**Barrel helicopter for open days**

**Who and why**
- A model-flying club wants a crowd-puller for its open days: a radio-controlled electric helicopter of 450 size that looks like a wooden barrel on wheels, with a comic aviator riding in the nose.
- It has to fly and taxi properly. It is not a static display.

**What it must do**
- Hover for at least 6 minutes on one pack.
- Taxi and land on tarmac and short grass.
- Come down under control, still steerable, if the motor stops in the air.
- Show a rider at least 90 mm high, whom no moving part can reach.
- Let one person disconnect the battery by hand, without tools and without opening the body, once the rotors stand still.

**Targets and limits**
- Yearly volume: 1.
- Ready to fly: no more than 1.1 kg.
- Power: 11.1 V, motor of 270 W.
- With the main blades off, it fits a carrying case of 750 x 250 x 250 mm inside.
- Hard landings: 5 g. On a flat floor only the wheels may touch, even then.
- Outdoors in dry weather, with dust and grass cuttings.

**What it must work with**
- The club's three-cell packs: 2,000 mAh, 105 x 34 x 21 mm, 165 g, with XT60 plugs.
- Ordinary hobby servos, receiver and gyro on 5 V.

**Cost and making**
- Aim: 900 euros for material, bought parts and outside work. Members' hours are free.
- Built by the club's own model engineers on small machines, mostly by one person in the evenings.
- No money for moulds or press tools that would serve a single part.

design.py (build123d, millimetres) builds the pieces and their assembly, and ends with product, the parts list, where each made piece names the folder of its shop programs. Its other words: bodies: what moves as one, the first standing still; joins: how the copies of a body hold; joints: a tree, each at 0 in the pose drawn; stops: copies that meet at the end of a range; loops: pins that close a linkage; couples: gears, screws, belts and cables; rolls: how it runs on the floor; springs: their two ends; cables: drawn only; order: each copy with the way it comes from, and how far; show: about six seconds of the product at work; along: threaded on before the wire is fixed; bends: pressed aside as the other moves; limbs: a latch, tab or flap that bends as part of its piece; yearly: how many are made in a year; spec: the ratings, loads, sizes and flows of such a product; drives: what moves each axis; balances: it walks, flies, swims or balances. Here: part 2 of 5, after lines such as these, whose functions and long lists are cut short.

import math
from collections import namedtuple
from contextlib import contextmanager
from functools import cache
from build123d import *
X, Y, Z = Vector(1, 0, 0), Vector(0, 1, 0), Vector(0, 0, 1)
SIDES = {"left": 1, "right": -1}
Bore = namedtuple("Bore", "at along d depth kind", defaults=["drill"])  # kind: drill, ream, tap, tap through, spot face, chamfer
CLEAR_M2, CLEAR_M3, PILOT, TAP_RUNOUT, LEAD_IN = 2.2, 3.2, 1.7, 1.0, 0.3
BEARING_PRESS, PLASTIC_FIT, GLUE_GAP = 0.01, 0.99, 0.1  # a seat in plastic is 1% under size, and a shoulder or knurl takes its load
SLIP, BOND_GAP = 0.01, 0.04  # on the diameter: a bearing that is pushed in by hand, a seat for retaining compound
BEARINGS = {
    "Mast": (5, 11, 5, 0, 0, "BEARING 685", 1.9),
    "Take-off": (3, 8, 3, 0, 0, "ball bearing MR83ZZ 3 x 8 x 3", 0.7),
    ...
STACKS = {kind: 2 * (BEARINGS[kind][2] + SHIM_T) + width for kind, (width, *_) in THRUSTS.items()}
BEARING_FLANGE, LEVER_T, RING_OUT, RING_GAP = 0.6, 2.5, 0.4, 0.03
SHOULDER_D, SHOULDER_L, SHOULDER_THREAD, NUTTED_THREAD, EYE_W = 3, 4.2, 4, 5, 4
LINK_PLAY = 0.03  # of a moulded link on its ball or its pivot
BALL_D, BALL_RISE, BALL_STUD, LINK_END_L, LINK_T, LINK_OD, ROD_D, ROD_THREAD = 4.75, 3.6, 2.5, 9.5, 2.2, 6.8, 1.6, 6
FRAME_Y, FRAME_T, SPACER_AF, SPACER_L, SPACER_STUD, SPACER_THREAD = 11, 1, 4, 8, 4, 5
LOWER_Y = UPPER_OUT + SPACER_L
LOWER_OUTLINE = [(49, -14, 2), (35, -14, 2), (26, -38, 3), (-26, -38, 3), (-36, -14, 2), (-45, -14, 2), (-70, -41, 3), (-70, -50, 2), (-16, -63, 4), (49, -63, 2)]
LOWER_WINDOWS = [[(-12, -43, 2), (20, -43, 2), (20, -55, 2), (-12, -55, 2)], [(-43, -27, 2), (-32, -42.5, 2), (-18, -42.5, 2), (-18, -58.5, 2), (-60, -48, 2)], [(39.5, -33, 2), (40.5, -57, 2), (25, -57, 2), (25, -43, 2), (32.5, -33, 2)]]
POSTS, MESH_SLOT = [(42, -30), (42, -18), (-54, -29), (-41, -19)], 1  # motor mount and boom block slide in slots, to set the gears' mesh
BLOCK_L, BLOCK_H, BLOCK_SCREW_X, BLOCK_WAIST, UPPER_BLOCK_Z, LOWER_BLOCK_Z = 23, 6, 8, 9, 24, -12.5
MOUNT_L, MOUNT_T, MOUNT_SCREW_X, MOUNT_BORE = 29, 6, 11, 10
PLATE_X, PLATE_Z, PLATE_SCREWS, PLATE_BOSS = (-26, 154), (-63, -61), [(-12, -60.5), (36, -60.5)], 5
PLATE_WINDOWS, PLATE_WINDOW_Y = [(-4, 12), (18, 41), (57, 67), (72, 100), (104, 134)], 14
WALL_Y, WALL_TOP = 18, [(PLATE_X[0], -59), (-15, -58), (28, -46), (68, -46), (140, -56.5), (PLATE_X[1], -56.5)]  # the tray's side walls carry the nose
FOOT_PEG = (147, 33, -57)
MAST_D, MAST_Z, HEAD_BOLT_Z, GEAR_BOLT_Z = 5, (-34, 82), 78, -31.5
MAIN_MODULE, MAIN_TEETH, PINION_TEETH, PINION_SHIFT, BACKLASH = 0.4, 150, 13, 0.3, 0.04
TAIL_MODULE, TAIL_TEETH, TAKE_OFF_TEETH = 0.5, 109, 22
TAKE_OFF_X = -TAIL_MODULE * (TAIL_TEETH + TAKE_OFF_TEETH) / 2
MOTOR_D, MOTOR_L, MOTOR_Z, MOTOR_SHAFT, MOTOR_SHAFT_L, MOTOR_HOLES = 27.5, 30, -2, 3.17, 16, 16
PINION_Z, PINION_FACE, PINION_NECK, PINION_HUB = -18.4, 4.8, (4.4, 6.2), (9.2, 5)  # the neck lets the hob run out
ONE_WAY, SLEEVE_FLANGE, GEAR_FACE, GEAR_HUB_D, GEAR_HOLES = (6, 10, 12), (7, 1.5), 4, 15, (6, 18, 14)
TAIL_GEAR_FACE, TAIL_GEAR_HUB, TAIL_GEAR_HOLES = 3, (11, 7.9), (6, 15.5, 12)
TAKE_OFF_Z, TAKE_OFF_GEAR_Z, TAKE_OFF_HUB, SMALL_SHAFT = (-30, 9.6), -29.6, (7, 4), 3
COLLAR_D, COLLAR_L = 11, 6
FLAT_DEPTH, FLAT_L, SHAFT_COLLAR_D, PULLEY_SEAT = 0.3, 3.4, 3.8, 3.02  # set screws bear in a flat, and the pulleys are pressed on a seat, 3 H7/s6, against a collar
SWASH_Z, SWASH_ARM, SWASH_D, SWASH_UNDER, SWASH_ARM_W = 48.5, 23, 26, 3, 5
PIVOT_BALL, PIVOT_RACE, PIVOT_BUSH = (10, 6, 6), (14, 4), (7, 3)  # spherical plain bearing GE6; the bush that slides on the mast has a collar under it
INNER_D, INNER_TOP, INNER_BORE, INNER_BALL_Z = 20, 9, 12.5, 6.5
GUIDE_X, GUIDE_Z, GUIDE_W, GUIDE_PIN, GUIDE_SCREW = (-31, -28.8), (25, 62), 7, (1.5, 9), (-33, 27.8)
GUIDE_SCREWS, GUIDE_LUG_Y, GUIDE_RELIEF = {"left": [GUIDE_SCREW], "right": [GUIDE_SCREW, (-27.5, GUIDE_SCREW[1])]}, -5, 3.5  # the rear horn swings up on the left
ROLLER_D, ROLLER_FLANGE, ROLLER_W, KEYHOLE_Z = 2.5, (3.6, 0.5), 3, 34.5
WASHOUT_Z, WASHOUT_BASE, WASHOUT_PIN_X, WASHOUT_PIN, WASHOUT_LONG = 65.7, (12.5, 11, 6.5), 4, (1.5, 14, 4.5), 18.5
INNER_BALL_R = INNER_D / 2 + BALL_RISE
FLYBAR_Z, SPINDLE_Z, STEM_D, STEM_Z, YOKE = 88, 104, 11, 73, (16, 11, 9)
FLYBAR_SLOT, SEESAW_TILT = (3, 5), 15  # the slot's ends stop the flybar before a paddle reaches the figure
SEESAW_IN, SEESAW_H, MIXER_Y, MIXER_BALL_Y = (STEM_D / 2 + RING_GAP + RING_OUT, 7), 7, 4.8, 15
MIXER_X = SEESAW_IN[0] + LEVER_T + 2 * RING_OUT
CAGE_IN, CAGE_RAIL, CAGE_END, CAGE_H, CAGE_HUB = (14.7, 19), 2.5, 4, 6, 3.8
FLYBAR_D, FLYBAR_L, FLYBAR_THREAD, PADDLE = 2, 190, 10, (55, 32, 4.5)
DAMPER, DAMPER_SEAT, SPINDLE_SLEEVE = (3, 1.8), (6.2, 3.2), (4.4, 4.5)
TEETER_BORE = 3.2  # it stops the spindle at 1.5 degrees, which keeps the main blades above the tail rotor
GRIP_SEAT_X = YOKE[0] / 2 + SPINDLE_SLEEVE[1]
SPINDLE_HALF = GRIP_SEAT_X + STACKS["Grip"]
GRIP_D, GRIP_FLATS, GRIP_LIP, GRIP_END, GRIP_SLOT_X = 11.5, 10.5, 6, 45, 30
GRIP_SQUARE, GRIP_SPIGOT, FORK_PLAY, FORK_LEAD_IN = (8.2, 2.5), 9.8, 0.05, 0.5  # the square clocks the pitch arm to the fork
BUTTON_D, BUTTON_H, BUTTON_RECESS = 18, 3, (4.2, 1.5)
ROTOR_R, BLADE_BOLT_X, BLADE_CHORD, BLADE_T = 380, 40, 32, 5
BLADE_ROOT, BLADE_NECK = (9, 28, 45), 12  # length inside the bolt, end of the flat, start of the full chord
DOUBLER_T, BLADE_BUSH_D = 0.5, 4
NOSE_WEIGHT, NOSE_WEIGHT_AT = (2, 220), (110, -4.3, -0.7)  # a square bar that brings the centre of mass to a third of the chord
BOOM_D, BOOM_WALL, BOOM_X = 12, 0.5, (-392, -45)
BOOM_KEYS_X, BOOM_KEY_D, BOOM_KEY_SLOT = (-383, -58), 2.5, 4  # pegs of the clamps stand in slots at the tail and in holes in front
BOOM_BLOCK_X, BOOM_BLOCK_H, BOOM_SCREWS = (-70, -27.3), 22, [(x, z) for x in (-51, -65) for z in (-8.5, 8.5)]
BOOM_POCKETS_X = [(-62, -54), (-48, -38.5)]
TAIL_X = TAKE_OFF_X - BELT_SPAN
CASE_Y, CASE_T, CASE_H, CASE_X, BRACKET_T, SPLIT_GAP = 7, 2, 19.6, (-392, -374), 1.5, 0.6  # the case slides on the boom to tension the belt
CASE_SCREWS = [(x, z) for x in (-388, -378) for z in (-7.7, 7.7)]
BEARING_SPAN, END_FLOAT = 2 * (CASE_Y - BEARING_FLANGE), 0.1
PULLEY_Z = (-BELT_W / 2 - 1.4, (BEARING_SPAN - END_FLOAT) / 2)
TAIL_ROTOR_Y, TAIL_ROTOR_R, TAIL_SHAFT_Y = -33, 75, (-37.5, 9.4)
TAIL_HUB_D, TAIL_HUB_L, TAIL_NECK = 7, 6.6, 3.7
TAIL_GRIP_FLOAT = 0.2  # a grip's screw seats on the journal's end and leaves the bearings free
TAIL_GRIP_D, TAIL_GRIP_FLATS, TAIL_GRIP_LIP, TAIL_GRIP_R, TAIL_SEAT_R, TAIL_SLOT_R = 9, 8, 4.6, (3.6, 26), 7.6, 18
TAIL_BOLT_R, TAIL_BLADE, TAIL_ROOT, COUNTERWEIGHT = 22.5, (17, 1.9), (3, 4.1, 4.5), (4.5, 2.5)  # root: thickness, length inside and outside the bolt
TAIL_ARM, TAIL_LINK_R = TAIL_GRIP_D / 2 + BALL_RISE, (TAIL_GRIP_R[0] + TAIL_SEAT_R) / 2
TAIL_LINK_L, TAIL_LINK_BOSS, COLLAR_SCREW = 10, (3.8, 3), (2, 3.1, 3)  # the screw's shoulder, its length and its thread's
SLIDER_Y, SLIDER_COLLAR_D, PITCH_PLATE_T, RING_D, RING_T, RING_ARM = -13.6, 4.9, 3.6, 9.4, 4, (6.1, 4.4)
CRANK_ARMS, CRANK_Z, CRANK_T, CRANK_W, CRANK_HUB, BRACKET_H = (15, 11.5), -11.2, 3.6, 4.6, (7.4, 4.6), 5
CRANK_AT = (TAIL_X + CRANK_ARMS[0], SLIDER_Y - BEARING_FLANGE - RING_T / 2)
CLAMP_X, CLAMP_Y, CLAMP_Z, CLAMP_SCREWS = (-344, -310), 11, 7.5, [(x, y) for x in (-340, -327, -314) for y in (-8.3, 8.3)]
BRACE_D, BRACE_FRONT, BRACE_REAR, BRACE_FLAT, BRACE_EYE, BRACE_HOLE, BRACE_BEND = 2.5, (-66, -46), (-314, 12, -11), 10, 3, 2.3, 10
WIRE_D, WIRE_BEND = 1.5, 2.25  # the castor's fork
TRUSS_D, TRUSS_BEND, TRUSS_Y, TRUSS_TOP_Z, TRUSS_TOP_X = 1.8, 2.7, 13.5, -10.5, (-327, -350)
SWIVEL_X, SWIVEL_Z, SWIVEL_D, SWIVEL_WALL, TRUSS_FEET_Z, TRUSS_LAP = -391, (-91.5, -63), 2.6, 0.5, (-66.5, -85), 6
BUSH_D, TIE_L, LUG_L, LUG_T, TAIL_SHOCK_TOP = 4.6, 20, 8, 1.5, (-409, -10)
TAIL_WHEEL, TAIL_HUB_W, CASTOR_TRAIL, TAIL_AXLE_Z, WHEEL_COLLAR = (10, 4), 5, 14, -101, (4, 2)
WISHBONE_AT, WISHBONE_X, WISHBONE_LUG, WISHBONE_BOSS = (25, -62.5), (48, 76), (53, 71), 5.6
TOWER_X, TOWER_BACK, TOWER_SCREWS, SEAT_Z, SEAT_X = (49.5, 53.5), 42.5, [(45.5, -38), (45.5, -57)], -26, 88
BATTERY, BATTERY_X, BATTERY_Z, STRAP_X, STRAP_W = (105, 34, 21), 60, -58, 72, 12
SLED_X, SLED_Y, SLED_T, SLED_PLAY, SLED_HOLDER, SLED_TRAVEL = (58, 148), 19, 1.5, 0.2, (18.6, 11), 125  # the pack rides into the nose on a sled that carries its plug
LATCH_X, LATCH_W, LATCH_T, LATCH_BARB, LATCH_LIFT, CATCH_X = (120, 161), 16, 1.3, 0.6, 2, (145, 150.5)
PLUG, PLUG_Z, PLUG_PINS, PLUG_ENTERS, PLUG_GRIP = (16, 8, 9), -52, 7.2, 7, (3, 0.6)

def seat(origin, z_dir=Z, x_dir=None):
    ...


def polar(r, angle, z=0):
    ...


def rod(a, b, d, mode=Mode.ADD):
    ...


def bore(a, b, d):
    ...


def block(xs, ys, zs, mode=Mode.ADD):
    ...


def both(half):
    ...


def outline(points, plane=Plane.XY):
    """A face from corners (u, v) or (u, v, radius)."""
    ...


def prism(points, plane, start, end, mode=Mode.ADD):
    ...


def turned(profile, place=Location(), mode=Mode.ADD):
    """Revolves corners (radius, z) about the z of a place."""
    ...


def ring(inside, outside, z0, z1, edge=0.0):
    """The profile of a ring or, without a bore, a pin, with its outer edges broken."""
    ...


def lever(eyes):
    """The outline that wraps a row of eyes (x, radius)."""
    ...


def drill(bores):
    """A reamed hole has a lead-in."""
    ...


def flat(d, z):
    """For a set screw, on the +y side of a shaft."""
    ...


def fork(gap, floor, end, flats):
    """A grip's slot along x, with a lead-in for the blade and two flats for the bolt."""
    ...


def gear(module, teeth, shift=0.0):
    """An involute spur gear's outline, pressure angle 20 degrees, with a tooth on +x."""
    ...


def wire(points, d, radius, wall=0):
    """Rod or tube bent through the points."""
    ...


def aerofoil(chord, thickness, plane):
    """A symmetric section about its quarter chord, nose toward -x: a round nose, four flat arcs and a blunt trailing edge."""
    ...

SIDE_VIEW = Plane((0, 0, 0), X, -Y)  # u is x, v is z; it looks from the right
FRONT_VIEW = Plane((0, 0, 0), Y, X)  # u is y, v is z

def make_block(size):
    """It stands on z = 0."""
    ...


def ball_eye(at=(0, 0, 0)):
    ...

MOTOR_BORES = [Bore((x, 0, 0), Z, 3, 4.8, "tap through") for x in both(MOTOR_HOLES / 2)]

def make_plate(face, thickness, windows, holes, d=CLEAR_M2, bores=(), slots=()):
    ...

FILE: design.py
def make_lower_frame():
    return make_plate(outline(LOWER_OUTLINE), FRAME_T, LOWER_WINDOWS, POSTS + PLATE_SCREWS + TOWER_SCREWS + [BRACE_FRONT], 2.3)


def side_bores(xs, z):
    return [Bore((x, s * FRAME_Y, z), Y * -s, 2, 5, "tap") for x in xs for s in (1, -1)]


def waisted(length, waist):
    """A block between the side plates, hollowed at both ends."""
    a, w = length / 2, FRAME_Y
    end = [(a, -w), (a, 3 - w, 0.5), (waist, 6 - w, 2.5), (waist, w - 6, 2.5), (a, w - 3, 0.5), (a, w)]
    return end + [(-p[0], -p[1], *p[2:]) for p in end]


BLOCK_OUTLINE, BLOCK_BORES = waisted(BLOCK_L, BLOCK_WAIST - 1), side_bores(both(BLOCK_SCREW_X), -BLOCK_H / 2)
BLOCK_LIP = BEARINGS["Mast"][1] - 2


def make_bearing_block():
    d, width = BEARINGS["Mast"][1] - BEARING_PRESS, BEARINGS["Mast"][2]
    with BuildPart() as part:
        prism(BLOCK_OUTLINE, Plane.XY, -BLOCK_H, 0)
        turned([(0, 0), (d / 2 + LEAD_IN, 0), (d / 2, -LEAD_IN), (d / 2, -width), (BLOCK_LIP / 2, -width), (BLOCK_LIP / 2, -BLOCK_H), (0, -BLOCK_H)], mode=Mode.SUBTRACT)
        drill(BLOCK_BORES)
    return part.part


MOUNT_OUTLINE, MOUNT_BORES = waisted(MOUNT_L, MOUNT_L / 2 - 2.5), side_bores(both(MOUNT_SCREW_X), -MOUNT_T / 2)
MOUNT_HOLES = [Bore((0, 0, 0), -Z, MOUNT_BORE, MOUNT_T), *(Bore(b.at, -Z, CLEAR_M3, MOUNT_T) for b in MOTOR_BORES)]


def make_motor_mount():
    with BuildPart() as part:
        prism(MOUNT_OUTLINE, Plane.XY, -MOUNT_T, 0)
        drill(MOUNT_HOLES + MOUNT_BORES)
    return part.part


def pilots(screws, half, depth=6):
    return [Bore((x, s * half, z), Y * -s, PILOT, depth) for x, z in screws for s in (1, -1)]


WISHBONE_LUG_BORES = [Bore((WISHBONE_LUG[1], s * WISHBONE_AT[0], WISHBONE_AT[1]), -X, CLEAR_M2, WISHBONE_LUG[1] - WISHBONE_LUG[0]) for s in (1, -1)]


def make_bottom_plate():
    """A channel: floor of the frame and tray of the battery, with the sled's grooves, the wishbones' lugs, the foot pegs and four bosses for the barrel."""
    (y, z), (px, py, pz), (low, floor) = WISHBONE_AT, FOOT_PEG, PLATE_Z
    groove = (BATTERY_Z - SLED_T - SLED_PLAY, BATTERY_Z + SLED_PLAY)
    with BuildPart() as part:
        for at, normal in barrel_bosses():
            rod(at - normal * 0.05, at - normal * ((floor - 1 - at.Z) / -normal.Z), 6)
        block(PLATE_X, both(LOWER_Y), PLATE_Z)
        for xs in PLATE_WINDOWS:
            prism([(x, w, 2) for x, w in zip(sorted(xs * 2), (PLATE_WINDOW_Y, -PLATE_WINDOW_Y, -PLATE_WINDOW_Y, PLATE_WINDOW_Y))], Plane.XY, *PLATE_Z, Mode.SUBTRACT)
        block(CATCH_X, both(LATCH_W / 2 + 0.5), PLATE_Z, Mode.SUBTRACT)
        for s in (1, -1):
            prism([(PLATE_X[1], low), (PLATE_X[0], low), *WALL_TOP], SIDE_VIEW, -s * WALL_Y, -s * LOWER_Y)
            block((TOWER_X[1] + 0.5, PLATE_X[1]), (s * WALL_Y, s * (SLED_Y + 1.6)), (low, WALL_TOP[-1][1]))
            for x, _ in PLATE_SCREWS:
                block((x - PLATE_BOSS / 2, x + PLATE_BOSS / 2), (s * 14.2, s * LOWER_Y), (low, low + PLATE_BOSS))
            block(WISHBONE_LUG, (s * LOWER_Y, s * y), (low, z + 2.5))
            rod((WISHBONE_LUG[0], s * y, z), (WISHBONE_LUG[1], s * y, z), WISHBONE_BOSS)
            block((px - 2, px + 2), (s * LOWER_Y, s * (LOWER_Y + 4)), (floor, pz))
            rod((px, s * LOWER_Y, pz), (px, s * py, pz), 5)
            prism([(SLED_X[0] - 1, s * WALL_Y), (SLED_X[0] - 1, s * (SLED_Y + SLED_PLAY)), (PLATE_X[1] - 3, s * (SLED_Y + SLED_PLAY)), (PLATE_X[1], s * (SLED_Y + 0.8)), (PLATE_X[1], s * WALL_Y)], Plane.XY, *groove, Mode.SUBTRACT)
        for at, normal in barrel_bosses():
            bore(at, at - normal * 7.6, PILOT)
        drill(pilots(PLATE_SCREWS, LOWER_Y) + WISHBONE_LUG_BORES + [Bore((TOWER_SCREWS[1][0], LOWER_Y, TOWER_SCREWS[1][1]), -Y, 2.3, 2 * LOWER_Y)])
    return part.part


LATCH_Z = PLATE_Z[1] + SLED_PLAY


def make_battery_sled():
    """Its edges run in the tray's grooves and its rear end holds the pack's plug; the latch under its nose is pinched up to draw it out."""
    low, half, (root, tip), barb = BATTERY_Z - SLED_T, BATTERY[1] / 2, LATCH_X, CATCH_X[1] - SLED_PLAY
    width, high = SLED_HOLDER
    strap = (STRAP_X - STRAP_W / 2 - 0.5, STRAP_X + STRAP_W / 2 + 0.5)
    edge = [(TOWER_BACK + 1, width / 2), (SLED_X[0] - 3, width / 2), (SLED_X[0] - 1, half), (SLED_X[0] + 2, SLED_Y), (strap[0], SLED_Y), (strap[0], half), (strap[1], half), (strap[1] + 2, SLED_Y), (SLED_X[1], SLED_Y)]
    with BuildPart() as part:
        prism(edge + [(x, -y) for x, y in edge[::-1]], Plane.XY, low, BATTERY_Z)
        prism([(x, y, 3) for x, y in ((strap[1] + 3, -12), (root - 7, -12), (root - 7, 12), (strap[1] + 3, 12))], Plane.XY, low, BATTERY_Z, Mode.SUBTRACT)
        block((root, SLED_X[1]), both(LATCH_W / 2 + 0.5), (low, BATTERY_Z), Mode.SUBTRACT)
        prism([(root - 6, low), (root - 4, LATCH_Z), (barb - 4, LATCH_Z), (barb - 0.8, PLATE_Z[1] - LATCH_BARB), (barb, PLATE_Z[1] - LATCH_BARB), (barb, LATCH_Z), (tip - 3, LATCH_Z), (tip - 1, LATCH_Z - 1), (tip, LATCH_Z - 1),
               (tip, LATCH_Z + LATCH_T)], SIDE_VIEW, *both(LATCH_W / 2))
        prism([(TOWER_BACK + SLED_PLAY, 1 - width / 2), (TOWER_BACK + 1, -width / 2), (TOWER_BACK + high, -width / 2), (TOWER_BACK + high, width / 2), (TOWER_BACK + 1, width / 2), (TOWER_BACK + SLED_PLAY, width / 2 - 1)], Plane.XY, low, PLUG_Z + PLUG[1] / 2)
        middle, rib = TOWER_BACK + PLUG[2] / 2, PLUG_GRIP[0] / 2 - GLUE_GAP
        for xs, y in (((TOWER_BACK, middle - rib), PLUG[0] / 2), ((middle + rib, TOWER_BACK + PLUG[2] + GLUE_GAP), PLUG[0] / 2), ((TOWER_BACK, BATTERY_X), PLUG[0] / 2 - PLUG_GRIP[1])):
            block(xs, both(y + GLUE_GAP), (PLUG_Z - PLUG[1] / 2, PLUG_Z + PLUG[1]), Mode.SUBTRACT)
    return part.part


def boom_peg(x):
    """On the left of the boom; it ends clear of the belt."""
    turned(ring(0, BOOM_KEY_D - SLED_PLAY, BOOM_D / 2 - 1, BOOM_D / 2 + 0.5, LEAD_IN), seat(X * x, Y))


def make_boom_block():
    """The left half; turned over it is the right one. It clamps the boom and holds the take-off bearings."""
    _, d, width, *_ = BEARINGS["Take-off"]
    with BuildPart() as part:
        block(BOOM_BLOCK_X, (0, FRAME_Y), both(BOOM_BLOCK_H / 2))
        block((BOOM_BLOCK_X[0], BOOM_X[1]), (0, SPLIT_GAP / 2), both(BOOM_BLOCK_H), Mode.SUBTRACT)
        bore(X * BOOM_BLOCK_X[0], X * BOOM_X[1], BOOM_D)
        bore(X * BOOM_X[1], X * TAKE_OFF_X, BOOM_D - 1.6)
        block((TAKE_OFF_X - 6, BOOM_BLOCK_X[1]), (0, 5.5), both(BEARING_SPAN / 2 - 1.4), Mode.SUBTRACT)
        for s in (1, -1):
            bore((TAKE_OFF_X, 0, s * BEARING_SPAN / 2), (TAKE_OFF_X, 0, s * (BEARING_SPAN / 2 + width)), d)
        bore((TAKE_OFF_X, 0, -BOOM_BLOCK_H), (TAKE_OFF_X, 0, BOOM_BLOCK_H), d - 2)
        block((BOOM_BLOCK_X[0] + 2, BOOM_BLOCK_X[1] - 2), (7.5, FRAME_Y), both(5.5), Mode.SUBTRACT)
        for xs in BOOM_POCKETS_X:
            for s in (1, -1):
                block(xs, (5.5, FRAME_Y), (s * 5.5, s * (BOOM_BLOCK_H / 2 - 1.5)), Mode.SUBTRACT)
        boom_peg(BOOM_KEYS_X[1])
        drill([Bore((x, FRAME_Y, z), -Y, 2.3, FRAME_Y) for x, z in BOOM_SCREWS])
    return part.part


ROLLER_PROFILE = [(r, s * z) for s in (-1, 1) for r, z in ((ROLLER_D / 2, ROLLER_W / 2), (ROLLER_FLANGE[0] / 2, ROLLER_W / 2), (ROLLER_FLANGE[0] / 2, ROLLER_W / 2 + ROLLER_FLANGE[1]),
                                                            (GUIDE_PIN[0] / 2 + 0.05, ROLLER_W / 2 + ROLLER_FLANGE[1]))[::s]]


def make_swash_guide():
    """The swashplate's pin runs up and down its slot in a roller, which goes in at the keyhole. The foot is chamfered over the rear servo's horn."""
    with BuildPart() as part:
        block((GUIDE_SCREW[0] - 2.5, GUIDE_X[1]), both(FRAME_Y), (GUIDE_Z[0], GUIDE_Z[0] + 5.6))
        block((GUIDE_X[1], GUIDE_SCREWS["right"][1][0] + 2.5), (GUIDE_LUG_Y, -FRAME_Y), (GUIDE_Z[0], GUIDE_Z[0] + 5.6))
        prism([(-GUIDE_W / 2 - 1, GUIDE_Z[0]), (GUIDE_W / 2 + 1, GUIDE_Z[0]), (GUIDE_W / 2 - 0.5, GUIDE_Z[1], 2.5), (0.5 - GUIDE_W / 2, GUIDE_Z[1], 2.5)], FRONT_VIEW, *GUIDE_X)
        prism([(GUIDE_X[1] - GUIDE_RELIEF, GUIDE_Z[0]), (GUIDE_X[1], GUIDE_Z[0]), (GUIDE_X[1], GUIDE_Z[0] + GUIDE_RELIEF)], SIDE_VIEW, -FRAME_Y, -GUIDE_LUG_Y, Mode.SUBTRACT)
        with BuildSketch(FRONT_VIEW.offset(GUIDE_X[0])):
            with Locations((0, (KEYHOLE_Z + GUIDE_Z[1] - 3) / 2)):
                SlotCenterToCenter(GUIDE_Z[1] - 3 - KEYHOLE_Z, ROLLER_D + 0.3, rotation=90)
            with Locations((0, KEYHOLE_Z)):
                Circle(ROLLER_FLANGE[0] / 2 + 0.2)
        extrude(amount=GUIDE_X[1] - GUIDE_X[0], mode=Mode.SUBTRACT)
        drill([Bore((x, s * FRAME_Y, z), Y * -s, PILOT, 6) for side, s in SIDES.items() for x, z in GUIDE_SCREWS[side]])
    return part.part


# ---- Main drive

def cross_bore(z, across):
    return Bore((0, across / 2, z), -Y, 2.1, across)


MAST_PROFILE, MAST_BORES = ring(0, MAST_D - 0.01, *MAST_Z, 0.4), [cross_bore(z, MAST_D) for z in (GEAR_BOLT_Z, HEAD_BOLT_Z)]
SLEEVE_L = LOWER_BLOCK_Z - MAST_Z[0]
SLEEVE_PROFILE = [(MAST_D / 2, 0), (ONE_WAY[0] / 2, 0), (ONE_WAY[0] / 2, SLEEVE_L - SLEEVE_FLANGE[1]), (SLEEVE_FLANGE[0] / 2, SLEEVE_L - SLEEVE_FLANGE[1]), (SLEEVE_FLANGE[0] / 2, SLEEVE_L), (MAST_D / 2, SLEEVE_L)]
SLEEVE_BORES = [cross_bore(GEAR_BOLT_Z - MAST_Z[0], ONE_WAY[0])]
COLLAR_PROFILE = [(MAST_D / 2, 0), (3.5, 0), (3.5, 0.5), (COLLAR_D / 2, 0.5), (COLLAR_D / 2, COLLAR_L - LEAD_IN), (COLLAR_D / 2 - LEAD_IN, COLLAR_L), (MAST_D / 2, COLLAR_L)]
COLLAR_BORES = [Bore((COLLAR_D / 2, 0, 3.2), -X, 3, COLLAR_D / 2, "tap through")]
Gear = namedtuple("Gear", "module teeth shift face bore hub bores")  # hub: corners (radius, z) above the teeth


def lightening(count, r, d, face):
    return [Bore(polar(r, 30 + k * 360 / count), Z, d, face) for k in range(count)]


PINION_L = PINION_FACE + PINION_NECK[1] + PINION_HUB[1]
GEARS = {
    "Main gear": Gear(MAIN_MODULE, MAIN_TEETH, -PINION_SHIFT, GEAR_FACE, ONE_WAY[1] * PLASTIC_FIT + 0.02, [(GEAR_HUB_D / 2, GEAR_FACE), (GEAR_HUB_D / 2, ONE_WAY[2])], lightening(*GEAR_HOLES, GEAR_FACE)),
    "Tail drive gear": Gear(TAIL_MODULE, TAIL_TEETH, 0, TAIL_GEAR_FACE, ONE_WAY[0] + 0.05, [(TAIL_GEAR_HUB[0] / 2, TAIL_GEAR_FACE), (TAIL_GEAR_HUB[0] / 2, TAIL_GEAR_HUB[1])],
                            [*lightening(*TAIL_GEAR_HOLES, TAIL_GEAR_FACE), cross_bore(TAIL_GEAR_HUB[1] + MAST_Z[0] - GEAR_BOLT_Z, TAIL_GEAR_HUB[0])]),
    "Take-off gear": Gear(TAIL_MODULE, TAKE_OFF_TEETH, 0, GEAR_FACE, SMALL_SHAFT + 0.01, [(TAKE_OFF_HUB[0] / 2, GEAR_FACE + z) for z in (0, TAKE_OFF_HUB[1])],
                          [Bore((0, TAKE_OFF_HUB[0] / 2, GEAR_FACE + TAKE_OFF_HUB[1] / 2), -Y, 2, TAKE_OFF_HUB[0] / 2, "tap through")]),
    "Pinion": Gear(MAIN_MODULE, PINION_TEETH, PINION_SHIFT, PINION_FACE, MOTOR_SHAFT + 0.01,
                   [(PINION_NECK[0] / 2, PINION_FACE), (PINION_NECK[0] / 2, PINION_L - PINION_HUB[1]), (PINION_HUB[0] / 2, PINION_L - PINION_HUB[1]), (PINION_HUB[0] / 2, PINION_L)],
                   [Bore((0, PINION_HUB[0] / 2, PINION_L - PINION_HUB[1] / 2), -Y, 3, PINION_HUB[0] / 2, "tap through")]),
}


def make_gear(name):
    g = GEARS[name]
    with BuildPart() as part:
        extrude(gear(g.module, g.teeth, g.shift), amount=g.face, dir=Z)
        turned([(0, g.face), *g.hub, (0, g.hub[-1][1])])
        drill([Bore(Z * g.hub[-1][1], -Z, g.bore, g.hub[-1][1], "ream"), *g.bores])
    return part.part


def shaft_profile(low, high, s):
    """The pulley's collar lies on the side s, and its seat stands proud of the journals."""
    r, press, collar, face, end = SMALL_SHAFT / 2, PULLEY_SEAT / 2, SHAFT_COLLAR_D / 2, -s * PULLEY_Z[0], s * PULLEY_Z[1]
    steps = [(r, -end), (press, -end), (press, face), (collar, face), (collar, end), (r, end)][::s]
    return [(0, low), (r - LEAD_IN, low), (r, low + LEAD_IN), *steps, (r, high - LEAD_IN), (r - LEAD_IN, high), (0, high)]


SHAFTS = {  # profile, middle of the flat
    "Take-off shaft": (shaft_profile(*TAKE_OFF_Z, -1), TAKE_OFF_GEAR_Z + GEAR_FACE + TAKE_OFF_HUB[1] / 2),
    "Tail shaft": (shaft_profile(-TAIL_SHAFT_Y[1], -TAIL_SHAFT_Y[0], 1), -TAIL_ROTOR_Y),
}


def make_shaft(name):
    profile, z = SHAFTS[name]
    with BuildPart() as part:
        turned(profile)
        flat(SMALL_SHAFT, z)
    return part.part


# ---- Swashplate and head

SWASH_ANGLES = (60, 180, 300)
SWASH_BORES = [Bore(polar(SWASH_ARM - BALL_RISE, a), polar(-1, a), 2, 4, "tap") for a in SWASH_ANGLES]
SWASH_LIP = BEARINGS["Swash"][1] - 1.5


@cache
def swash_outline():
    with BuildSketch() as sketch:
        Circle(SWASH_D / 2)
        with PolarLocations((SWASH_ARM - BALL_RISE) / 2, 3, SWASH_ANGLES[0]):
            Rectangle(SWASH_ARM - BALL_RISE, SWASH_ARM_W)
        fillet([v for v in sketch.vertices() if abs(Vector(v).length - SWASH_D / 2) < 0.01 and abs(v.Y) > 0.1], 3.5)
    return sketch.face()


def make_swash_outer():
    """The bearing is bonded in: the servos pull as well as push."""
    _, d, width, *_ = BEARINGS["Swash"]
    with BuildPart() as part:
        extrude(Pos(0, 0, -SWASH_UNDER) * swash_outline(), amount=SWASH_UNDER + width / 2, dir=Z)
        drill([Bore(Z * width / 2, -Z, d + BOND_GAP, width, "ream")])
        bore(-Z * SWASH_UNDER, Z, SWASH_LIP)
        drill(SWASH_BORES)
    return part.part


RACE_Z = INNER_BALL_Z - PIVOT_RACE[1] / 2  # the plate tilts about the plane of its inner balls
SPIGOT_R, RACE_R = (BEARINGS["Swash"][0] - BOND_GAP) / 2, (PIVOT_RACE[0] + BOND_GAP) / 2
INNER_PROFILE = [(INNER_BORE / 2, -2), (SPIGOT_R - LEAD_IN, -2), (SPIGOT_R, LEAD_IN - 2), (SPIGOT_R, 2), (9.4, 2), (9.4, 2.6), (INNER_D / 2, 3.2), (INNER_D / 2, INNER_TOP - LEAD_IN), (INNER_D / 2 - LEAD_IN, INNER_TOP),
                 (RACE_R + LEAD_IN, INNER_TOP), (RACE_R, INNER_TOP - LEAD_IN), (RACE_R, RACE_Z), (INNER_BORE / 2, RACE_Z)]
INNER_BORES = [Bore(polar(INNER_D / 2, a, INNER_BALL_Z), polar(-1, a), 2, (INNER_D - PIVOT_RACE[0]) / 2 + TAP_RUNOUT, "tap through") for a in range(0, 360, 90)]
BUSH_R, BUSH_BORE, BUSH_TOP = (PIVOT_BALL[2] - BOND_GAP) / 2, MAST_D + 0.04, PIVOT_BALL[1] / 2
PIVOT_BUSH_PROFILE = [(BUSH_BORE / 2, -BUSH_TOP - PIVOT_BUSH[1]), (PIVOT_BUSH[0] / 2, -BUSH_TOP - PIVOT_BUSH[1]), (PIVOT_BUSH[0] / 2, -BUSH_TOP), (BUSH_R, -BUSH_TOP), (BUSH_R, BUSH_TOP - LEAD_IN), (BUSH_R - 0.15, BUSH_TOP), (BUSH_BORE / 2, BUSH_TOP)]
WASHOUT_OUTLINE = [(x * WASHOUT_BASE[0] / 2, y * WASHOUT_BASE[1] / 2, 3) for x, y in ((-1, -1), (1, -1), (1, 1), (-1, 1))]
WASHOUT_HOLES = [Bore((0, 0, WASHOUT_BASE[2] / 2), -Z, MAST_D + 0.04, WASHOUT_BASE[2], "ream"), *(Bore((x, 0, WASHOUT_BASE[2] / 2), -Z, WASHOUT_PIN[0] + 0.1, WASHOUT_BASE[2]) for x in both(WASHOUT_PIN_X))]
WASHOUT_BORES = [Bore((0, s * WASHOUT_BASE[1] / 2, 0), Y * -s, 2, WASHOUT_BASE[1] / 2 - 2, "tap through") for s in (1, -1)]


def make_washout_base():
    with BuildPart() as part:
        prism(WASHOUT_OUTLINE, Plane.XY, *both(WASHOUT_BASE[2] / 2))
        drill(WASHOUT_HOLES + WASHOUT_BORES)
    return part.part


def ball_holes(*xs):
    return [Bore((x, 0, LEVER_T), -Z, 2, LEVER_T, "tap through") for x in xs]


def grip_square(play=0.0):
    return outline([(x * (GRIP_SQUARE[0] + play) / 2, y * (GRIP_SQUARE[0] + play) / 2, GRIP_SQUARE[1] + play / 2) for x, y in ((-1, -1), (1, -1), (1, 1), (-1, 1))])


LEVER_SEAT, LEVER_EYE = BEARINGS["Lever"][1] - BEARING_PRESS, 3.9
LEVER_BORES = [Bore(Z * (LEVER_T - BEARING_FLANGE), -Z, LEVER_SEAT, LEVER_T - BEARING_FLANGE, "ream"), Bore(Z * LEVER_T, -Z, BEARINGS["Lever"][3] + 0.2, BEARING_FLANGE, "spot face")]  # the bearing's flange keeps the lever on
LEVERS = {  # eyes (x, radius), holes
    "Washout arm": ([(-WASHOUT_LONG, 2.2), (0, LEVER_EYE), (INNER_BALL_R, 2.2)], LEVER_BORES + ball_holes(-WASHOUT_LONG, INNER_BALL_R)),
    "Mixing lever": ([(-MIXER_BALL_Y - MIXER_Y, 2.2), (0, LEVER_EYE), (MIXER_BALL_Y - MIXER_Y, 2.2)], LEVER_BORES + ball_holes(-MIXER_BALL_Y - MIXER_Y, MIXER_BALL_Y - MIXER_Y)),
    "Pitch arm": ([(0, 6), (MIXER_BALL_Y, 2.2)], ball_holes(MIXER_BALL_Y)),
}


def make_lever(name):
    eyes, bores = LEVERS[name]
    with BuildPart() as part:
        extrude(lever(eyes), amount=LEVER_T, dir=Z)
        if name == "Pitch arm":
            extrude(grip_square(BOND_GAP), amount=LEVER_T, dir=Z, mode=Mode.SUBTRACT)
        drill(bores)
    return part.part

RADIUS_LINK_L = WASHOUT_Z - SWASH_Z - INNER_BALL_Z
WASHOUT_ARM_Y = WASHOUT_BASE[1] / 2 + RING_OUT


def make_radius_link():
    """About its ball, whose stud lies on z; its pivot runs along x."""
    y0, y1 = WASHOUT_ARM_Y - 0.1 - EYE_W, WASHOUT_ARM_Y - 0.1
    with BuildPart() as part:
        Cylinder(LINK_OD / 2, LINK_T)
        prism([(-1, 2), (2.8, 1), (y1, RADIUS_LINK_L - 2), (y0, RADIUS_LINK_L - 2)], Plane.XY, *both(LINK_T / 2 - 0.1))
        rod((y0, RADIUS_LINK_L, 0), (y1, RADIUS_LINK_L, 0), 5)
        bore((0, RADIUS_LINK_L, 0), (y1, RADIUS_LINK_L, 0), SHOULDER_D + LINK_PLAY)
        ball_eye()
    return part.part


YOKE_Z, YOKE_D = (SPINDLE_Z - YOKE[2] / 2, SPINDLE_Z + YOKE[2] / 2), 18.5
HEAD_PROFILE = [(MAST_D / 2, STEM_Z), (STEM_D / 2 - LEAD_IN, STEM_Z), (STEM_D / 2, STEM_Z + LEAD_IN), (STEM_D / 2, YOKE_Z[0]), (YOKE_D / 2, YOKE_Z[0]), (YOKE_D / 2, YOKE_Z[1]), (0, YOKE_Z[1]), (0, MAST_Z[1] + 1), (MAST_D / 2, MAST_Z[1] + 1)]
YOKE_OUTLINE = [(x * YOKE[0] / 2, y * YOKE[1] / 2) for x, y in ((-1, -1), (1, -1), (1, 1), (-1, 1))]
DAMPER_BORES = [Bore((s * YOKE[0] / 2, 0, SPINDLE_Z), X * -s, *DAMPER_SEAT) for s in (1, -1)]
HEAD_BORES = [cross_bore(HEAD_BOLT_Z, STEM_D), Bore((YOKE[0] / 2, 0, SPINDLE_Z), -X, TEETER_BORE, YOKE[0]), Bore((0, 0, YOKE_Z[1]), -Z, 2, YOKE[2] / 2, "tap through"),
              *(Bore((s * STEM_D / 2, 0, FLYBAR_Z), X * -s, 2 - BEARING_PRESS, STEM_D / 2 - 1, "ream") for s in (1, -1)), *(Bore((x, 0, STEM_Z), Z, WASHOUT_PIN[0] + 0.05, WASHOUT_PIN[2]) for x in both(WASHOUT_PIN_X))]


def make_head_block():
    with BuildPart() as part:
        turned(HEAD_PROFILE)
        prism(YOKE_OUTLINE, Plane.XY, STEM_Z - 1, YOKE_Z[1] + 1, Mode.INTERSECT)
        with BuildSketch(SIDE_VIEW):
            with Locations((0, FLYBAR_Z)):
                SlotOverall(FLYBAR_SLOT[1], FLYBAR_SLOT[0], rotation=90)
        extrude(amount=STEM_D, both=True, mode=Mode.SUBTRACT)
        drill(DAMPER_BORES + HEAD_BORES)
        for b in DAMPER_BORES:
            turned([(0, b.depth), (b.d / 2, b.depth), (0, b.depth + 0.3 * b.d)], seat(b.at, b.along), Mode.SUBTRACT)  # the drill's point
    return part.part


BUTTON_PROFILE = [(CLEAR_M2 / 2, 0), (5, 0), (BUTTON_D / 2, 1), (BUTTON_D / 2, 1.8), (3.5, BUTTON_H), (BUTTON_RECESS[0] / 2, BUTTON_H), (BUTTON_RECESS[0] / 2, BUTTON_RECESS[1]), (CLEAR_M2 / 2, BUTTON_RECESS[1])]
SEESAW_END = SEESAW_IN[1] + LEVER_T  # the flanges lie inside at the head and outside at the cage, so no bearing can walk out
SEESAW_Y, CAGE_HUB_Y = SEESAW_END - BEARING_FLANGE, SEESAW_END + RING_OUT + RING_GAP
SEESAW_OUTLINE = [(s * x, s * y, r) for s in (1, -1) for x, y, r in ((MIXER_X - 2 * RING_OUT, -SEESAW_Y, 2), (MIXER_X - 2 * RING_OUT, 1.4, 2), (MIXER_X - RING_OUT, 3, 0), (MIXER_X - RING_OUT, SEESAW_Y, 2))]
SEESAW_WINDOW = [(x * (SEESAW_IN[0] + BEARING_FLANGE), y * SEESAW_IN[1], 3.8) for x, y in ((-1, -1), (1, -1), (1, 1), (-1, 1))]
SEESAW_BORES = [b for s in (1, -1) for b in (Bore((s * (MIXER_X - RING_OUT), 0, 0), X * -s, LEVER_SEAT, LEVER_T + 1, "ream"), Bore((0, s * SEESAW_Y, 0), Y * -s, LEVER_SEAT, LEVER_T + 0.5, "ream"),
                                             Bore((s * (MIXER_X - RING_OUT), s * MIXER_Y, 0), X * -s, 2, 4.2, "tap through"))]
CAGE_X, CAGE_Y = CAGE_IN[0] + CAGE_RAIL, CAGE_IN[1] + CAGE_END
CAGE_OUTLINE = [(x * CAGE_X, y * CAGE_Y, 7) for x, y in ((-1, -1), (1, -1), (1, 1), (-1, 1))]
CAGE_WINDOW = [(s * x, s * y, r) for s in (1, -1) for x, y, r in ((CAGE_IN[0], CAGE_IN[1], 2.6), (CAGE_HUB / 2, CAGE_IN[1], 1.6), (CAGE_HUB / 2, CAGE_HUB_Y, 0), (-CAGE_HUB / 2, CAGE_HUB_Y, 0),
                                                                  (-CAGE_HUB / 2, CAGE_IN[1], 1.6), (-CAGE_IN[0], CAGE_IN[1], 2.6))]
CAGE_BORES = [b for s in (1, -1) for b in (Bore((0, s * CAGE_Y, 0), Y * -s, FLYBAR_D + 0.05, CAGE_Y - SEESAW_END), Bore((s * CAGE_X, 0, 0), X * -s, 2, CAGE_RAIL + TAP_RUNOUT, "tap through"),
                                           Bore((0, s * (CAGE_Y - CAGE_END / 2), CAGE_H / 2), -Z, 2, CAGE_H / 2, "tap through"))]


def make_frame(outside, window, high, bores):
    """Seesaw and flybar cage."""
    with BuildPart() as part:
        prism(outside, Plane.XY, *both(high / 2))
        prism(window, Plane.XY, *both(high), Mode.SUBTRACT)
        drill(bores)
    return part.part


def make_paddle():
    """From its root along z, nose toward -x."""
    span, chord, thickness = PADDLE
    with BuildPart() as part:
        extrude(aerofoil(chord, thickness, Plane.XY), amount=span, dir=Z)
        prism([(-chord, 0), (3, 0), (chord * 0.8, 10), (chord * 0.8, span - 5), (0, span), (-chord, span - 8)], Plane.XZ, *both(thickness), Mode.INTERSECT)
        drill([Bore((0, 0, 0), Z, PILOT, FLYBAR_THREAD + 1)])
    return part.part


SPINDLE_PROFILE = ring(0, SMALL_SHAFT - 0.01, *both(SPINDLE_HALF))
SPINDLE_BORES = [Bore((0, 0, s * SPINDLE_HALF), Z * -s, 2, 5.5, "tap") for s in (1, -1)]
GRIP_SHOULDER, GRIP_SEAT_R = MIXER_X + LEVER_T, (BEARINGS["Grip"][1] + SLIP) / 2
GRIP_PROFILE = [(GRIP_LIP / 2, MIXER_X), (GRIP_SQUARE[0] / 2 - LEAD_IN, MIXER_X), (GRIP_SPIGOT / 2, MIXER_X + 0.6), (GRIP_SPIGOT / 2, GRIP_SHOULDER), (GRIP_D / 2, GRIP_SHOULDER), (GRIP_D / 2, GRIP_END - 1.2),
                (GRIP_D / 2 - 0.7, GRIP_END), (GRIP_SEAT_R + LEAD_IN, GRIP_END), (GRIP_SEAT_R, GRIP_END - LEAD_IN), (GRIP_SEAT_R, GRIP_SEAT_X), (GRIP_LIP / 2, GRIP_SEAT_X)]
GRIP_BORES = [Bore((0, GRIP_FLATS / 2, BLADE_BOLT_X), -Y, CLEAR_M3 - 0.1, GRIP_FLATS)]


def make_grip():
    """Along z, as far from the origin as from the mast."""
    with BuildPart() as part:
        turned(GRIP_PROFILE)
        with BuildSketch(Plane.XY.offset(MIXER_X)):
            Circle(GRIP_D)
            add(grip_square(), mode=Mode.SUBTRACT)
        extrude(amount=LEVER_T, mode=Mode.SUBTRACT)
        fork(BLADE_T, GRIP_SLOT_X, GRIP_END, GRIP_FLATS)
        drill(GRIP_BORES)
    return part.part


BLADE_TIP, ROOT_T = ROTOR_R - BLADE_BOLT_X, BLADE_T - 2 * DOUBLER_T
BLADE_PLAN = [(-BLADE_ROOT[0], -BLADE_CHORD / 4, 6), (BLADE_TIP, -BLADE_CHORD / 4, 0), (BLADE_TIP, BLADE_CHORD * 3 / 4, 0), (BLADE_ROOT[2], BLADE_CHORD * 3 / 4, 0), (BLADE_NECK, BLADE_CHORD / 4, 10), (-BLADE_ROOT[0], BLADE_CHORD / 4, 6)]
BLADE_BORES = [Bore((0, 0, BLADE_T / 2), -Z, BLADE_BUSH_D + 0.05, BLADE_T)]


def blade_section():
    return aerofoil(BLADE_CHORD + 0.02, BLADE_T - 0.4, FRONT_VIEW.offset(BLADE_ROOT[1]))


def make_main_blade():
    """About its bolt, along x, nose toward -y; the root is flat for the doublers, and the underside has a groove for the weight."""
    (side, length), (x, y, z) = NOSE_WEIGHT, NOSE_WEIGHT_AT
    with BuildPart() as part:
        extrude(blade_section(), amount=BLADE_TIP, dir=X)
        block((-2 * BLADE_ROOT[0], BLADE_ROOT[1]), both(BLADE_CHORD), both(ROOT_T / 2))
        prism(BLADE_PLAN, Plane.XY, *both(BLADE_T), Mode.INTERSECT)
        with BuildSketch(Plane.XY.offset(z + side / 2)):
            with Locations((x + length / 2, y)):
                SlotCenterToCenter(length, side)
        extrude(amount=-BLADE_T, mode=Mode.SUBTRACT)
        drill(BLADE_BORES)
    return part.part


def make_root_doubler():
    """Bonded to each face of the root, it takes the blade's pull from the bush into the wood."""
    with BuildPart() as part:
        prism(BLADE_PLAN, Plane.XY, 0, DOUBLER_T)
        block((BLADE_ROOT[1], BLADE_TIP), both(BLADE_CHORD), (0, DOUBLER_T), Mode.SUBTRACT)
        drill(BLADE_BORES)
    return part.part


def make_nose_weight():
    side, length = NOSE_WEIGHT
    return make_block((side, side, length))


# ---- Tail

def make_tail_block():
    """The left half of the clamp between the tail plates; turned over it is the right one."""
    with BuildPart() as part:
        block(CASE_X, (SPLIT_GAP / 2, CASE_Y), both(CASE_H / 2))
        bore(X * CASE_X[0], X * CASE_X[1], BOOM_D)
        boom_peg(BOOM_KEYS_X[0])
        drill([Bore((x, CASE_Y, z), -Y, CLEAR_M2, CASE_Y) for x, z in CASE_SCREWS])
    return part.part


TAIL_PLATE_OUTLINE = [(CASE_X[1], -CASE_H / 2 - 0.6, 1), (CASE_X[1], CASE_H / 2 + 0.6, 1), (CASE_X[0], CASE_H / 2 + 0.6, 3), (-402, 6.5, 8), (TAIL_X - 6.5, 6.5, 6), (TAIL_X - 6.5, -5, 5),
                      (TAIL_SHOCK_TOP[0] - 2, -13.5, 2.5), (TAIL_SHOCK_TOP[0] + 3.5, -13, 2.5), (-404.5, -6.3, 1), (CASE_X[0] - 0.5, -6.3, 1), (CASE_X[0] + 0.5, -CASE_H / 2 - 0.6, 1)]
TAIL_SEAT = BEARINGS["Tail"][1] - BEARING_PRESS  # the flanges lie inside, where the pulley keeps them
TAIL_PLATE_BORES = [Bore((TAIL_X, 0, CASE_T), -Z, TAIL_SEAT, CASE_T, "ream"), Bore((TAIL_X, 0, 0), Z, TAIL_SEAT, CASE_T / 2, "chamfer")]


def make_tail_plate():
    return make_plate(outline(TAIL_PLATE_OUTLINE), CASE_T, [[(-404, -3, 1.5), (-395, -3, 1.5), (-395, 4, 1.5), (-404, 2.5, 1.5)]], CASE_SCREWS + [TAIL_SHOCK_TOP], bores=TAIL_PLATE_BORES)


CRANK_FACE = CRANK_Z + CRANK_HUB[1] + BEARING_FLANGE + RING_OUT


def make_crank_bracket():
    (x, y), face = CRANK_AT, -CASE_Y - CASE_T
    with BuildPart() as part:
        prism([(u, v, 1.5) for u, v in ((CASE_X[0], -CASE_H / 2 - 0.6), (CASE_X[1], -CASE_H / 2 - 0.6), (CASE_X[1], CASE_H / 2 + 0.6), (CASE_X[0], CASE_H / 2 + 0.6))], SIDE_VIEW, -face, BRACKET_T - face)
        prism([(CASE_X[0] + 10, face - 1), (x - 2.5, face - 1), (x - 2.5, y - 2.5, 2.4), (x + 3, y - 2.5, 2.4)], Plane.XY, CRANK_FACE + RING_OUT, CRANK_FACE + BRACKET_H)
        rod((x, y, CRANK_FACE), (x, y, CRANK_FACE + RING_OUT), 3.4)
        drill([Bore((sx, face, sz), -Y, CLEAR_M2, BRACKET_T) for sx, sz in CASE_SCREWS] + [Bore((x, y, CRANK_FACE), Z, CLEAR_M2, BRACKET_H)])
    return part.part


CRANK_BORES = [Bore(Z * CRANK_HUB[1], -Z, BEARINGS["Lever"][1] * PLASTIC_FIT, CRANK_HUB[1], "ream"), Bore((-CRANK_ARMS[0], 0, CRANK_T), -Z, BALL_D + LINK_PLAY, CRANK_T, "ream")]


def make_bell_crank():
    """About its pivot, which has two bearings; the long arm's bore takes the slider's ball, the short one carries the pushrod's."""
    with BuildPart() as part:
        for angle, length in zip((180, 90), CRANK_ARMS):
            extrude(Rot(0, 0, angle) * lever([(0, CRANK_W / 2), (length, CRANK_W / 2)]), amount=CRANK_T, dir=Z)
        rod((0, 0, 0), Z * CRANK_HUB[1], CRANK_HUB[0])
        rod((-CRANK_ARMS[0], 0, 0), (-CRANK_ARMS[0], 0, CRANK_T), 7)
        drill([*CRANK_BORES, Bore((0, CRANK_ARMS[1], 0), Z, PILOT, CRANK_T)])
    return part.part


# The slider's two bearings are bonded on one end of its sleeve and the pitch plate on the other, each against the collar
SLIDER_R, SLIDER_BORE = (BEARINGS["Slider"][0] - BOND_GAP) / 2, SMALL_SHAFT + 0.03
PITCH_PIN_Z = SLIDER_Y - TAIL_ROTOR_Y - TAIL_LINK_L
RING_SPAN, PITCH_PLATE_Z, SLIDER_L = RING_T + 2 * BEARING_FLANGE, PITCH_PIN_Z - PITCH_PLATE_T / 2, PITCH_PIN_Z + PITCH_PLATE_T / 2
SLIDER_PROFILE = [(SLIDER_BORE / 2, 0), (SLIDER_R - 0.15, 0), (SLIDER_R, LEAD_IN), (SLIDER_R, RING_SPAN), (SLIDER_COLLAR_D / 2, RING_SPAN), (SLIDER_COLLAR_D / 2, PITCH_PLATE_Z), (SLIDER_R, PITCH_PLATE_Z), (SLIDER_R, SLIDER_L), (SLIDER_BORE / 2, SLIDER_L)]
RING_HOLES = [Bore(Z * RING_T, -Z, BEARINGS["Slider"][1] - BEARING_PRESS, RING_T, "ream")]
RING_BORES = [Bore((RING_ARM[0], 0, RING_T / 2), -X, 2, RING_ARM[0] - 2, "tap through")]


def ring_outline():
    """The ball stands on the flat end."""
    with BuildSketch() as sketch:
        add(lever([(0, RING_D / 2), (RING_ARM[0], RING_ARM[1] / 2)]))
        with Locations((RING_ARM[0], 0)):
            Rectangle(RING_D, RING_D, align=(Align.MIN, Align.CENTER), mode=Mode.SUBTRACT)
    return sketch.face()


def make_slider_ring():
    with BuildPart() as part:
        extrude(ring_outline(), amount=RING_T, dir=Z)
        drill(RING_HOLES + RING_BORES)
    return part.part


LINK_FACE = TAIL_LINK_R - COLLAR_SCREW[1] / 2
PITCH_PLATE_OUTLINE = [(s * x, s * y, r) for s in (1, -1) for x, y, r in ((0.5, -TAIL_ARM - 1.8, 1), (LINK_FACE, -TAIL_ARM - 1.8, 0), (LINK_FACE, 0, 4))]
PITCH_PLATE_HOLES = [Bore(Z * PITCH_PLATE_T, -Z, BEARINGS["Slider"][0], PITCH_PLATE_T, "ream")]
PITCH_PLATE_BORES = [Bore((s * LINK_FACE, -s * TAIL_ARM, PITCH_PLATE_T / 2), X * -s, 1.6, LINK_FACE + 1.5, "tap through") for s in (1, -1)]


def make_pitch_plate():
    """z along the shaft, x along the blades."""
    with BuildPart() as part:
        prism(PITCH_PLATE_OUTLINE, Plane.XY, 0, PITCH_PLATE_T)
        drill(PITCH_PLATE_HOLES + PITCH_PLATE_BORES)
    return part.part


def make_tail_link():
    """About its ball, whose stud lies on z; its pivot runs along y."""
    d, width = TAIL_LINK_BOSS
    with BuildPart() as part:
        Cylinder(LINK_OD / 2, LINK_T)
        block((0, TAIL_LINK_L), both(width / 2 - 0.1), both(0.8))
        rod((TAIL_LINK_L, -width / 2, 0), (TAIL_LINK_L, width / 2, 0), d)
        bore((TAIL_LINK_L, -width, 0), (TAIL_LINK_L, width, 0), COLLAR_SCREW[0] + LINK_PLAY)
        ball_eye()
    return part.part


TAIL_SHOULDER_R, TAIL_HUB_END, TAIL_JOURNAL_R = TAIL_SEAT_R - TAIL_GRIP_FLOAT, TAIL_SEAT_R + STACKS["Tail grip"], (SMALL_SHAFT - SLIP) / 2
TAIL_HUB_HALF = [(TAIL_HUB_D / 2, TAIL_HUB_L / 2 - LEAD_IN), (TAIL_HUB_D / 2 - LEAD_IN, TAIL_HUB_L / 2), (TAIL_NECK / 2, TAIL_HUB_L / 2), (TAIL_NECK / 2, TAIL_SHOULDER_R), (TAIL_JOURNAL_R, TAIL_SHOULDER_R),
                 (TAIL_JOURNAL_R, TAIL_HUB_END - LEAD_IN), (TAIL_JOURNAL_R - 0.1, TAIL_HUB_END), (0, TAIL_HUB_END)]
TAIL_HUB_PROFILE = [(r, -z) for r, z in TAIL_HUB_HALF[::-1]] + TAIL_HUB_HALF
TAIL_HUB_ENDS = [Bore((0, 0, s * TAIL_HUB_END), Z * -s, 2, 6, "tap") for s in (1, -1)]
TAIL_HUB_BORES = [Bore((TAIL_HUB_D / 2, 0, 0), -X, SMALL_SHAFT + SLIP, TAIL_HUB_D, "ream"), Bore((0, TAIL_HUB_D / 2, 0), -Y, 3, TAIL_HUB_D / 2 - 0.2, "tap through")]
TAIL_GRIP_SEAT = (BEARINGS["Tail grip"][1] + SLIP) / 2
TAIL_GRIP_PROFILE = [(TAIL_GRIP_LIP / 2, TAIL_GRIP_R[0]), *ring(0, TAIL_GRIP_D, *TAIL_GRIP_R, LEAD_IN)[1:-1], (TAIL_GRIP_SEAT + LEAD_IN, TAIL_GRIP_R[1]), (TAIL_GRIP_SEAT, TAIL_GRIP_R[1] - LEAD_IN), (TAIL_GRIP_SEAT, TAIL_SEAT_R),
                     (TAIL_GRIP_LIP / 2, TAIL_SEAT_R)]
TAIL_GRIP_BORES = [Bore((0, TAIL_GRIP_FLATS / 2, TAIL_BOLT_R), -Y, 2.1, TAIL_GRIP_FLATS), Bore((TAIL_GRIP_D / 2, 0, TAIL_LINK_R), -X, 2, TAIL_GRIP_D / 2 - 1, "tap through")]


def make_tail_grip():
    """Along z, as far from the origin as from the shaft; x along the chord."""
    with BuildPart() as part:
        turned(TAIL_GRIP_PROFILE)
        fork(TAIL_ROOT[0], TAIL_SLOT_R, TAIL_GRIP_R[1], TAIL_GRIP_FLATS)
        drill(TAIL_GRIP_BORES)
    return part.part


def make_tail_blade():
    """About its bolt, along z, nose toward -x."""
    (chord, thickness), (root, inside, outside), span = TAIL_BLADE, TAIL_ROOT, TAIL_ROTOR_R - TAIL_BOLT_R
    with BuildPart() as part:
        extrude(aerofoil(chord, thickness, Plane.XY.offset(outside)), amount=span - outside, dir=Z)
        flank = [(root / 2 - LEAD_IN, -inside), (root / 2, 1 - inside), (root / 2, outside), (0.3, outside + 5)]
        prism(flank + [(-y, z) for y, z in flank[::-1]], FRONT_VIEW, *both(chord / 4))
        prism([(-chord / 4 - 0.1, -inside, 3), (chord / 4 + 0.1, -inside, 3), (chord / 4 + 0.1, outside), (chord * 0.8, 13), (chord * 0.8, span - 3), (-chord / 4 - 0.1, span)], Plane.XZ, *both(root), Mode.INTERSECT)
        drill([Bore((0, root / 2, 0), -Y, CLEAR_M2, root)])
    return part.part


# The truss: each side is one wire that runs up from the swivel tube, back along the boom and down again, crossing itself
FOOT_Y = (SWIVEL_D + TRUSS_D) / 2


def truss_points(s):
    (upper, lower), (front, rear) = TRUSS_FEET_Z, TRUSS_TOP_X
    return [(SWIVEL_X, s * FOOT_Y, upper - TRUSS_LAP), (SWIVEL_X, s * FOOT_Y, upper), (front, s * TRUSS_Y, TRUSS_TOP_Z), (rear, s * TRUSS_Y, TRUSS_TOP_Z), (SWIVEL_X, s * FOOT_Y, lower), (SWIVEL_X, s * FOOT_Y, lower - TRUSS_LAP)]


LEG_SLOPE, REAR_LEG_SLOPE = (math.atan2(TRUSS_TOP_Z - z, x - SWIVEL_X) for x, z in zip(TRUSS_TOP_X, TRUSS_FEET_Z))
TRUSS_PIVOT = (TRUSS_TOP_X[0] - (BUSH_D + TRUSS_D) / 2 / math.tan(LEG_SLOPE / 2), TRUSS_TOP_Z - (BUSH_D + TRUSS_D) / 2)
LEG_NORMAL = Vector(-math.sin(LEG_SLOPE), 0, math.cos(LEG_SLOPE))
# The tie lies in the crotch above the crossing and is soldered to all four legs, which share the shock's load
CROTCH = REAR_LEG_SLOPE - LEG_SLOPE
CROTCH_WAY = Vector(math.cos(LEG_SLOPE + CROTCH / 2), 0, math.sin(LEG_SLOPE + CROTCH / 2))
CROSSING = Vector(SWIVEL_X, 0, TRUSS_FEET_Z[0]) + Y.cross(LEG_NORMAL) * (TRUSS_FEET_Z[0] - TRUSS_FEET_Z[1]) * math.cos(REAR_LEG_SLOPE) / math.sin(CROTCH)
TIE_AT = CROSSING + CROTCH_WAY * TRUSS_D / math.sin(CROTCH / 2)
TAIL_SHOCK_Y = CASE_Y - SHOULDER_L / 2
TAIL_SHOCK_ENDS = (TIE_AT + LEG_NORMAL * LUG_L + Y * TAIL_SHOCK_Y, Vector(TAIL_SHOCK_TOP[0], TAIL_SHOCK_Y, TAIL_SHOCK_TOP[1]))
CASTOR_POINTS = [(0, 0, SWIVEL_Z[1] + 4), (0, 0, SWIVEL_Z[0] - 5.5), (-CASTOR_TRAIL * 0.6, -7.5, TAIL_AXLE_Z + 1), (-CASTOR_TRAIL, -7.5, TAIL_AXLE_Z), (-CASTOR_TRAIL, 7, TAIL_AXLE_Z)]
WHEEL_HUB_PROFILE = [(WIRE_D / 2 + 0.05, -TAIL_HUB_W / 2), (TAIL_WHEEL[0] / 2 + 0.6, -TAIL_HUB_W / 2), (TAIL_WHEEL[0] / 2 + 0.6, -1.6), (TAIL_WHEEL[0] / 2 + 0.1, -1.6), (TAIL_WHEEL[0] / 2 + 0.1, 1.6), (TAIL_WHEEL[0] / 2 + 0.6, 1.6),
                     (TAIL_WHEEL[0] / 2 + 0.6, TAIL_HUB_W / 2), (WIRE_D / 2 + 0.05, TAIL_HUB_W / 2)]


def make_wire(points, d=WIRE_D, radius=WIRE_BEND, wall=0):
    with BuildPart() as part:
        wire(points, d, radius, wall)
    return part.part


LUG_BORES = [Bore((0, 0, 0), Z, TRUSS_D + 0.1, LUG_T), Bore((LUG_L, 0, 0), Z, CLEAR_M2, LUG_T)]


def make_shock_lug():
    return make_plate(lever([(0, 2.3), (LUG_L, 2.7)]), LUG_T, [], [], bores=LUG_BORES)


def clamp_half(s):
    prism([(-CLAMP_Y, s * SPLIT_GAP / 2), (CLAMP_Y, s * SPLIT_GAP / 2), (CLAMP_Y, s * CLAMP_Z, 0.8), (-CLAMP_Y, s * CLAMP_Z, 0.8)], FRONT_VIEW, *CLAMP_X)
    bore(X * CLAMP_X[0], X * CLAMP_X[1], BOOM_D)


def make_clamp_cap():
    with BuildPart() as part:
        clamp_half(1)
        for x in (-333.5, -320.5):
            for s in (1, -1):
                block((x - 3, x + 3), (s * 7.2, s * CLAMP_Y), (2, CLAMP_Z), Mode.SUBTRACT)
        drill([Bore((x, y, CLAMP_Z), -Z, 2.4, CLAMP_Z) for x, y in CLAMP_SCREWS])
    return part.part


def make_clamp_saddle():
    """Under the boom, with the ears for the truss and the braces."""
    (tx, tz), (bx, by, bz) = TRUSS_PIVOT, BRACE_REAR
    with BuildPart() as part:
        clamp_half(-1)
        for s in (1, -1):
            for x, z, y, width in ((tx, tz, CLAMP_Y, 4.5), (bx, bz, by, 5.5)):
                prism([(x - 4, 1 - CLAMP_Z), (x - 2.6, z - 2.8, 2.4), (x + 2.6, z - 2.8, 2.4), (x + 4, 1 - CLAMP_Z)], SIDE_VIEW, -s * y, -s * (y - width))
                bore((x, s * y, z), (x, s * (y - width), z), PILOT)
        drill([Bore((x, y, 0), -Z, PILOT, 6.3) for x, y in CLAMP_SCREWS])
    return part.part


BRACE_T = 0.4 * BRACE_D
BRACE_SPAN = math.hypot(BRACE_FRONT[0] - BRACE_REAR[0], BRACE_FRONT[1] - BRACE_REAR[2])
BRACE_RISE = LOWER_Y + FRAME_T - BRACE_REAR[1]
BRACE_POINTS = [(-BRACE_EYE, 0, 0), (16, 0, 0), (BRACE_SPAN - 16, 0, BRACE_RISE), (BRACE_SPAN + BRACE_EYE, 0, BRACE_RISE)]
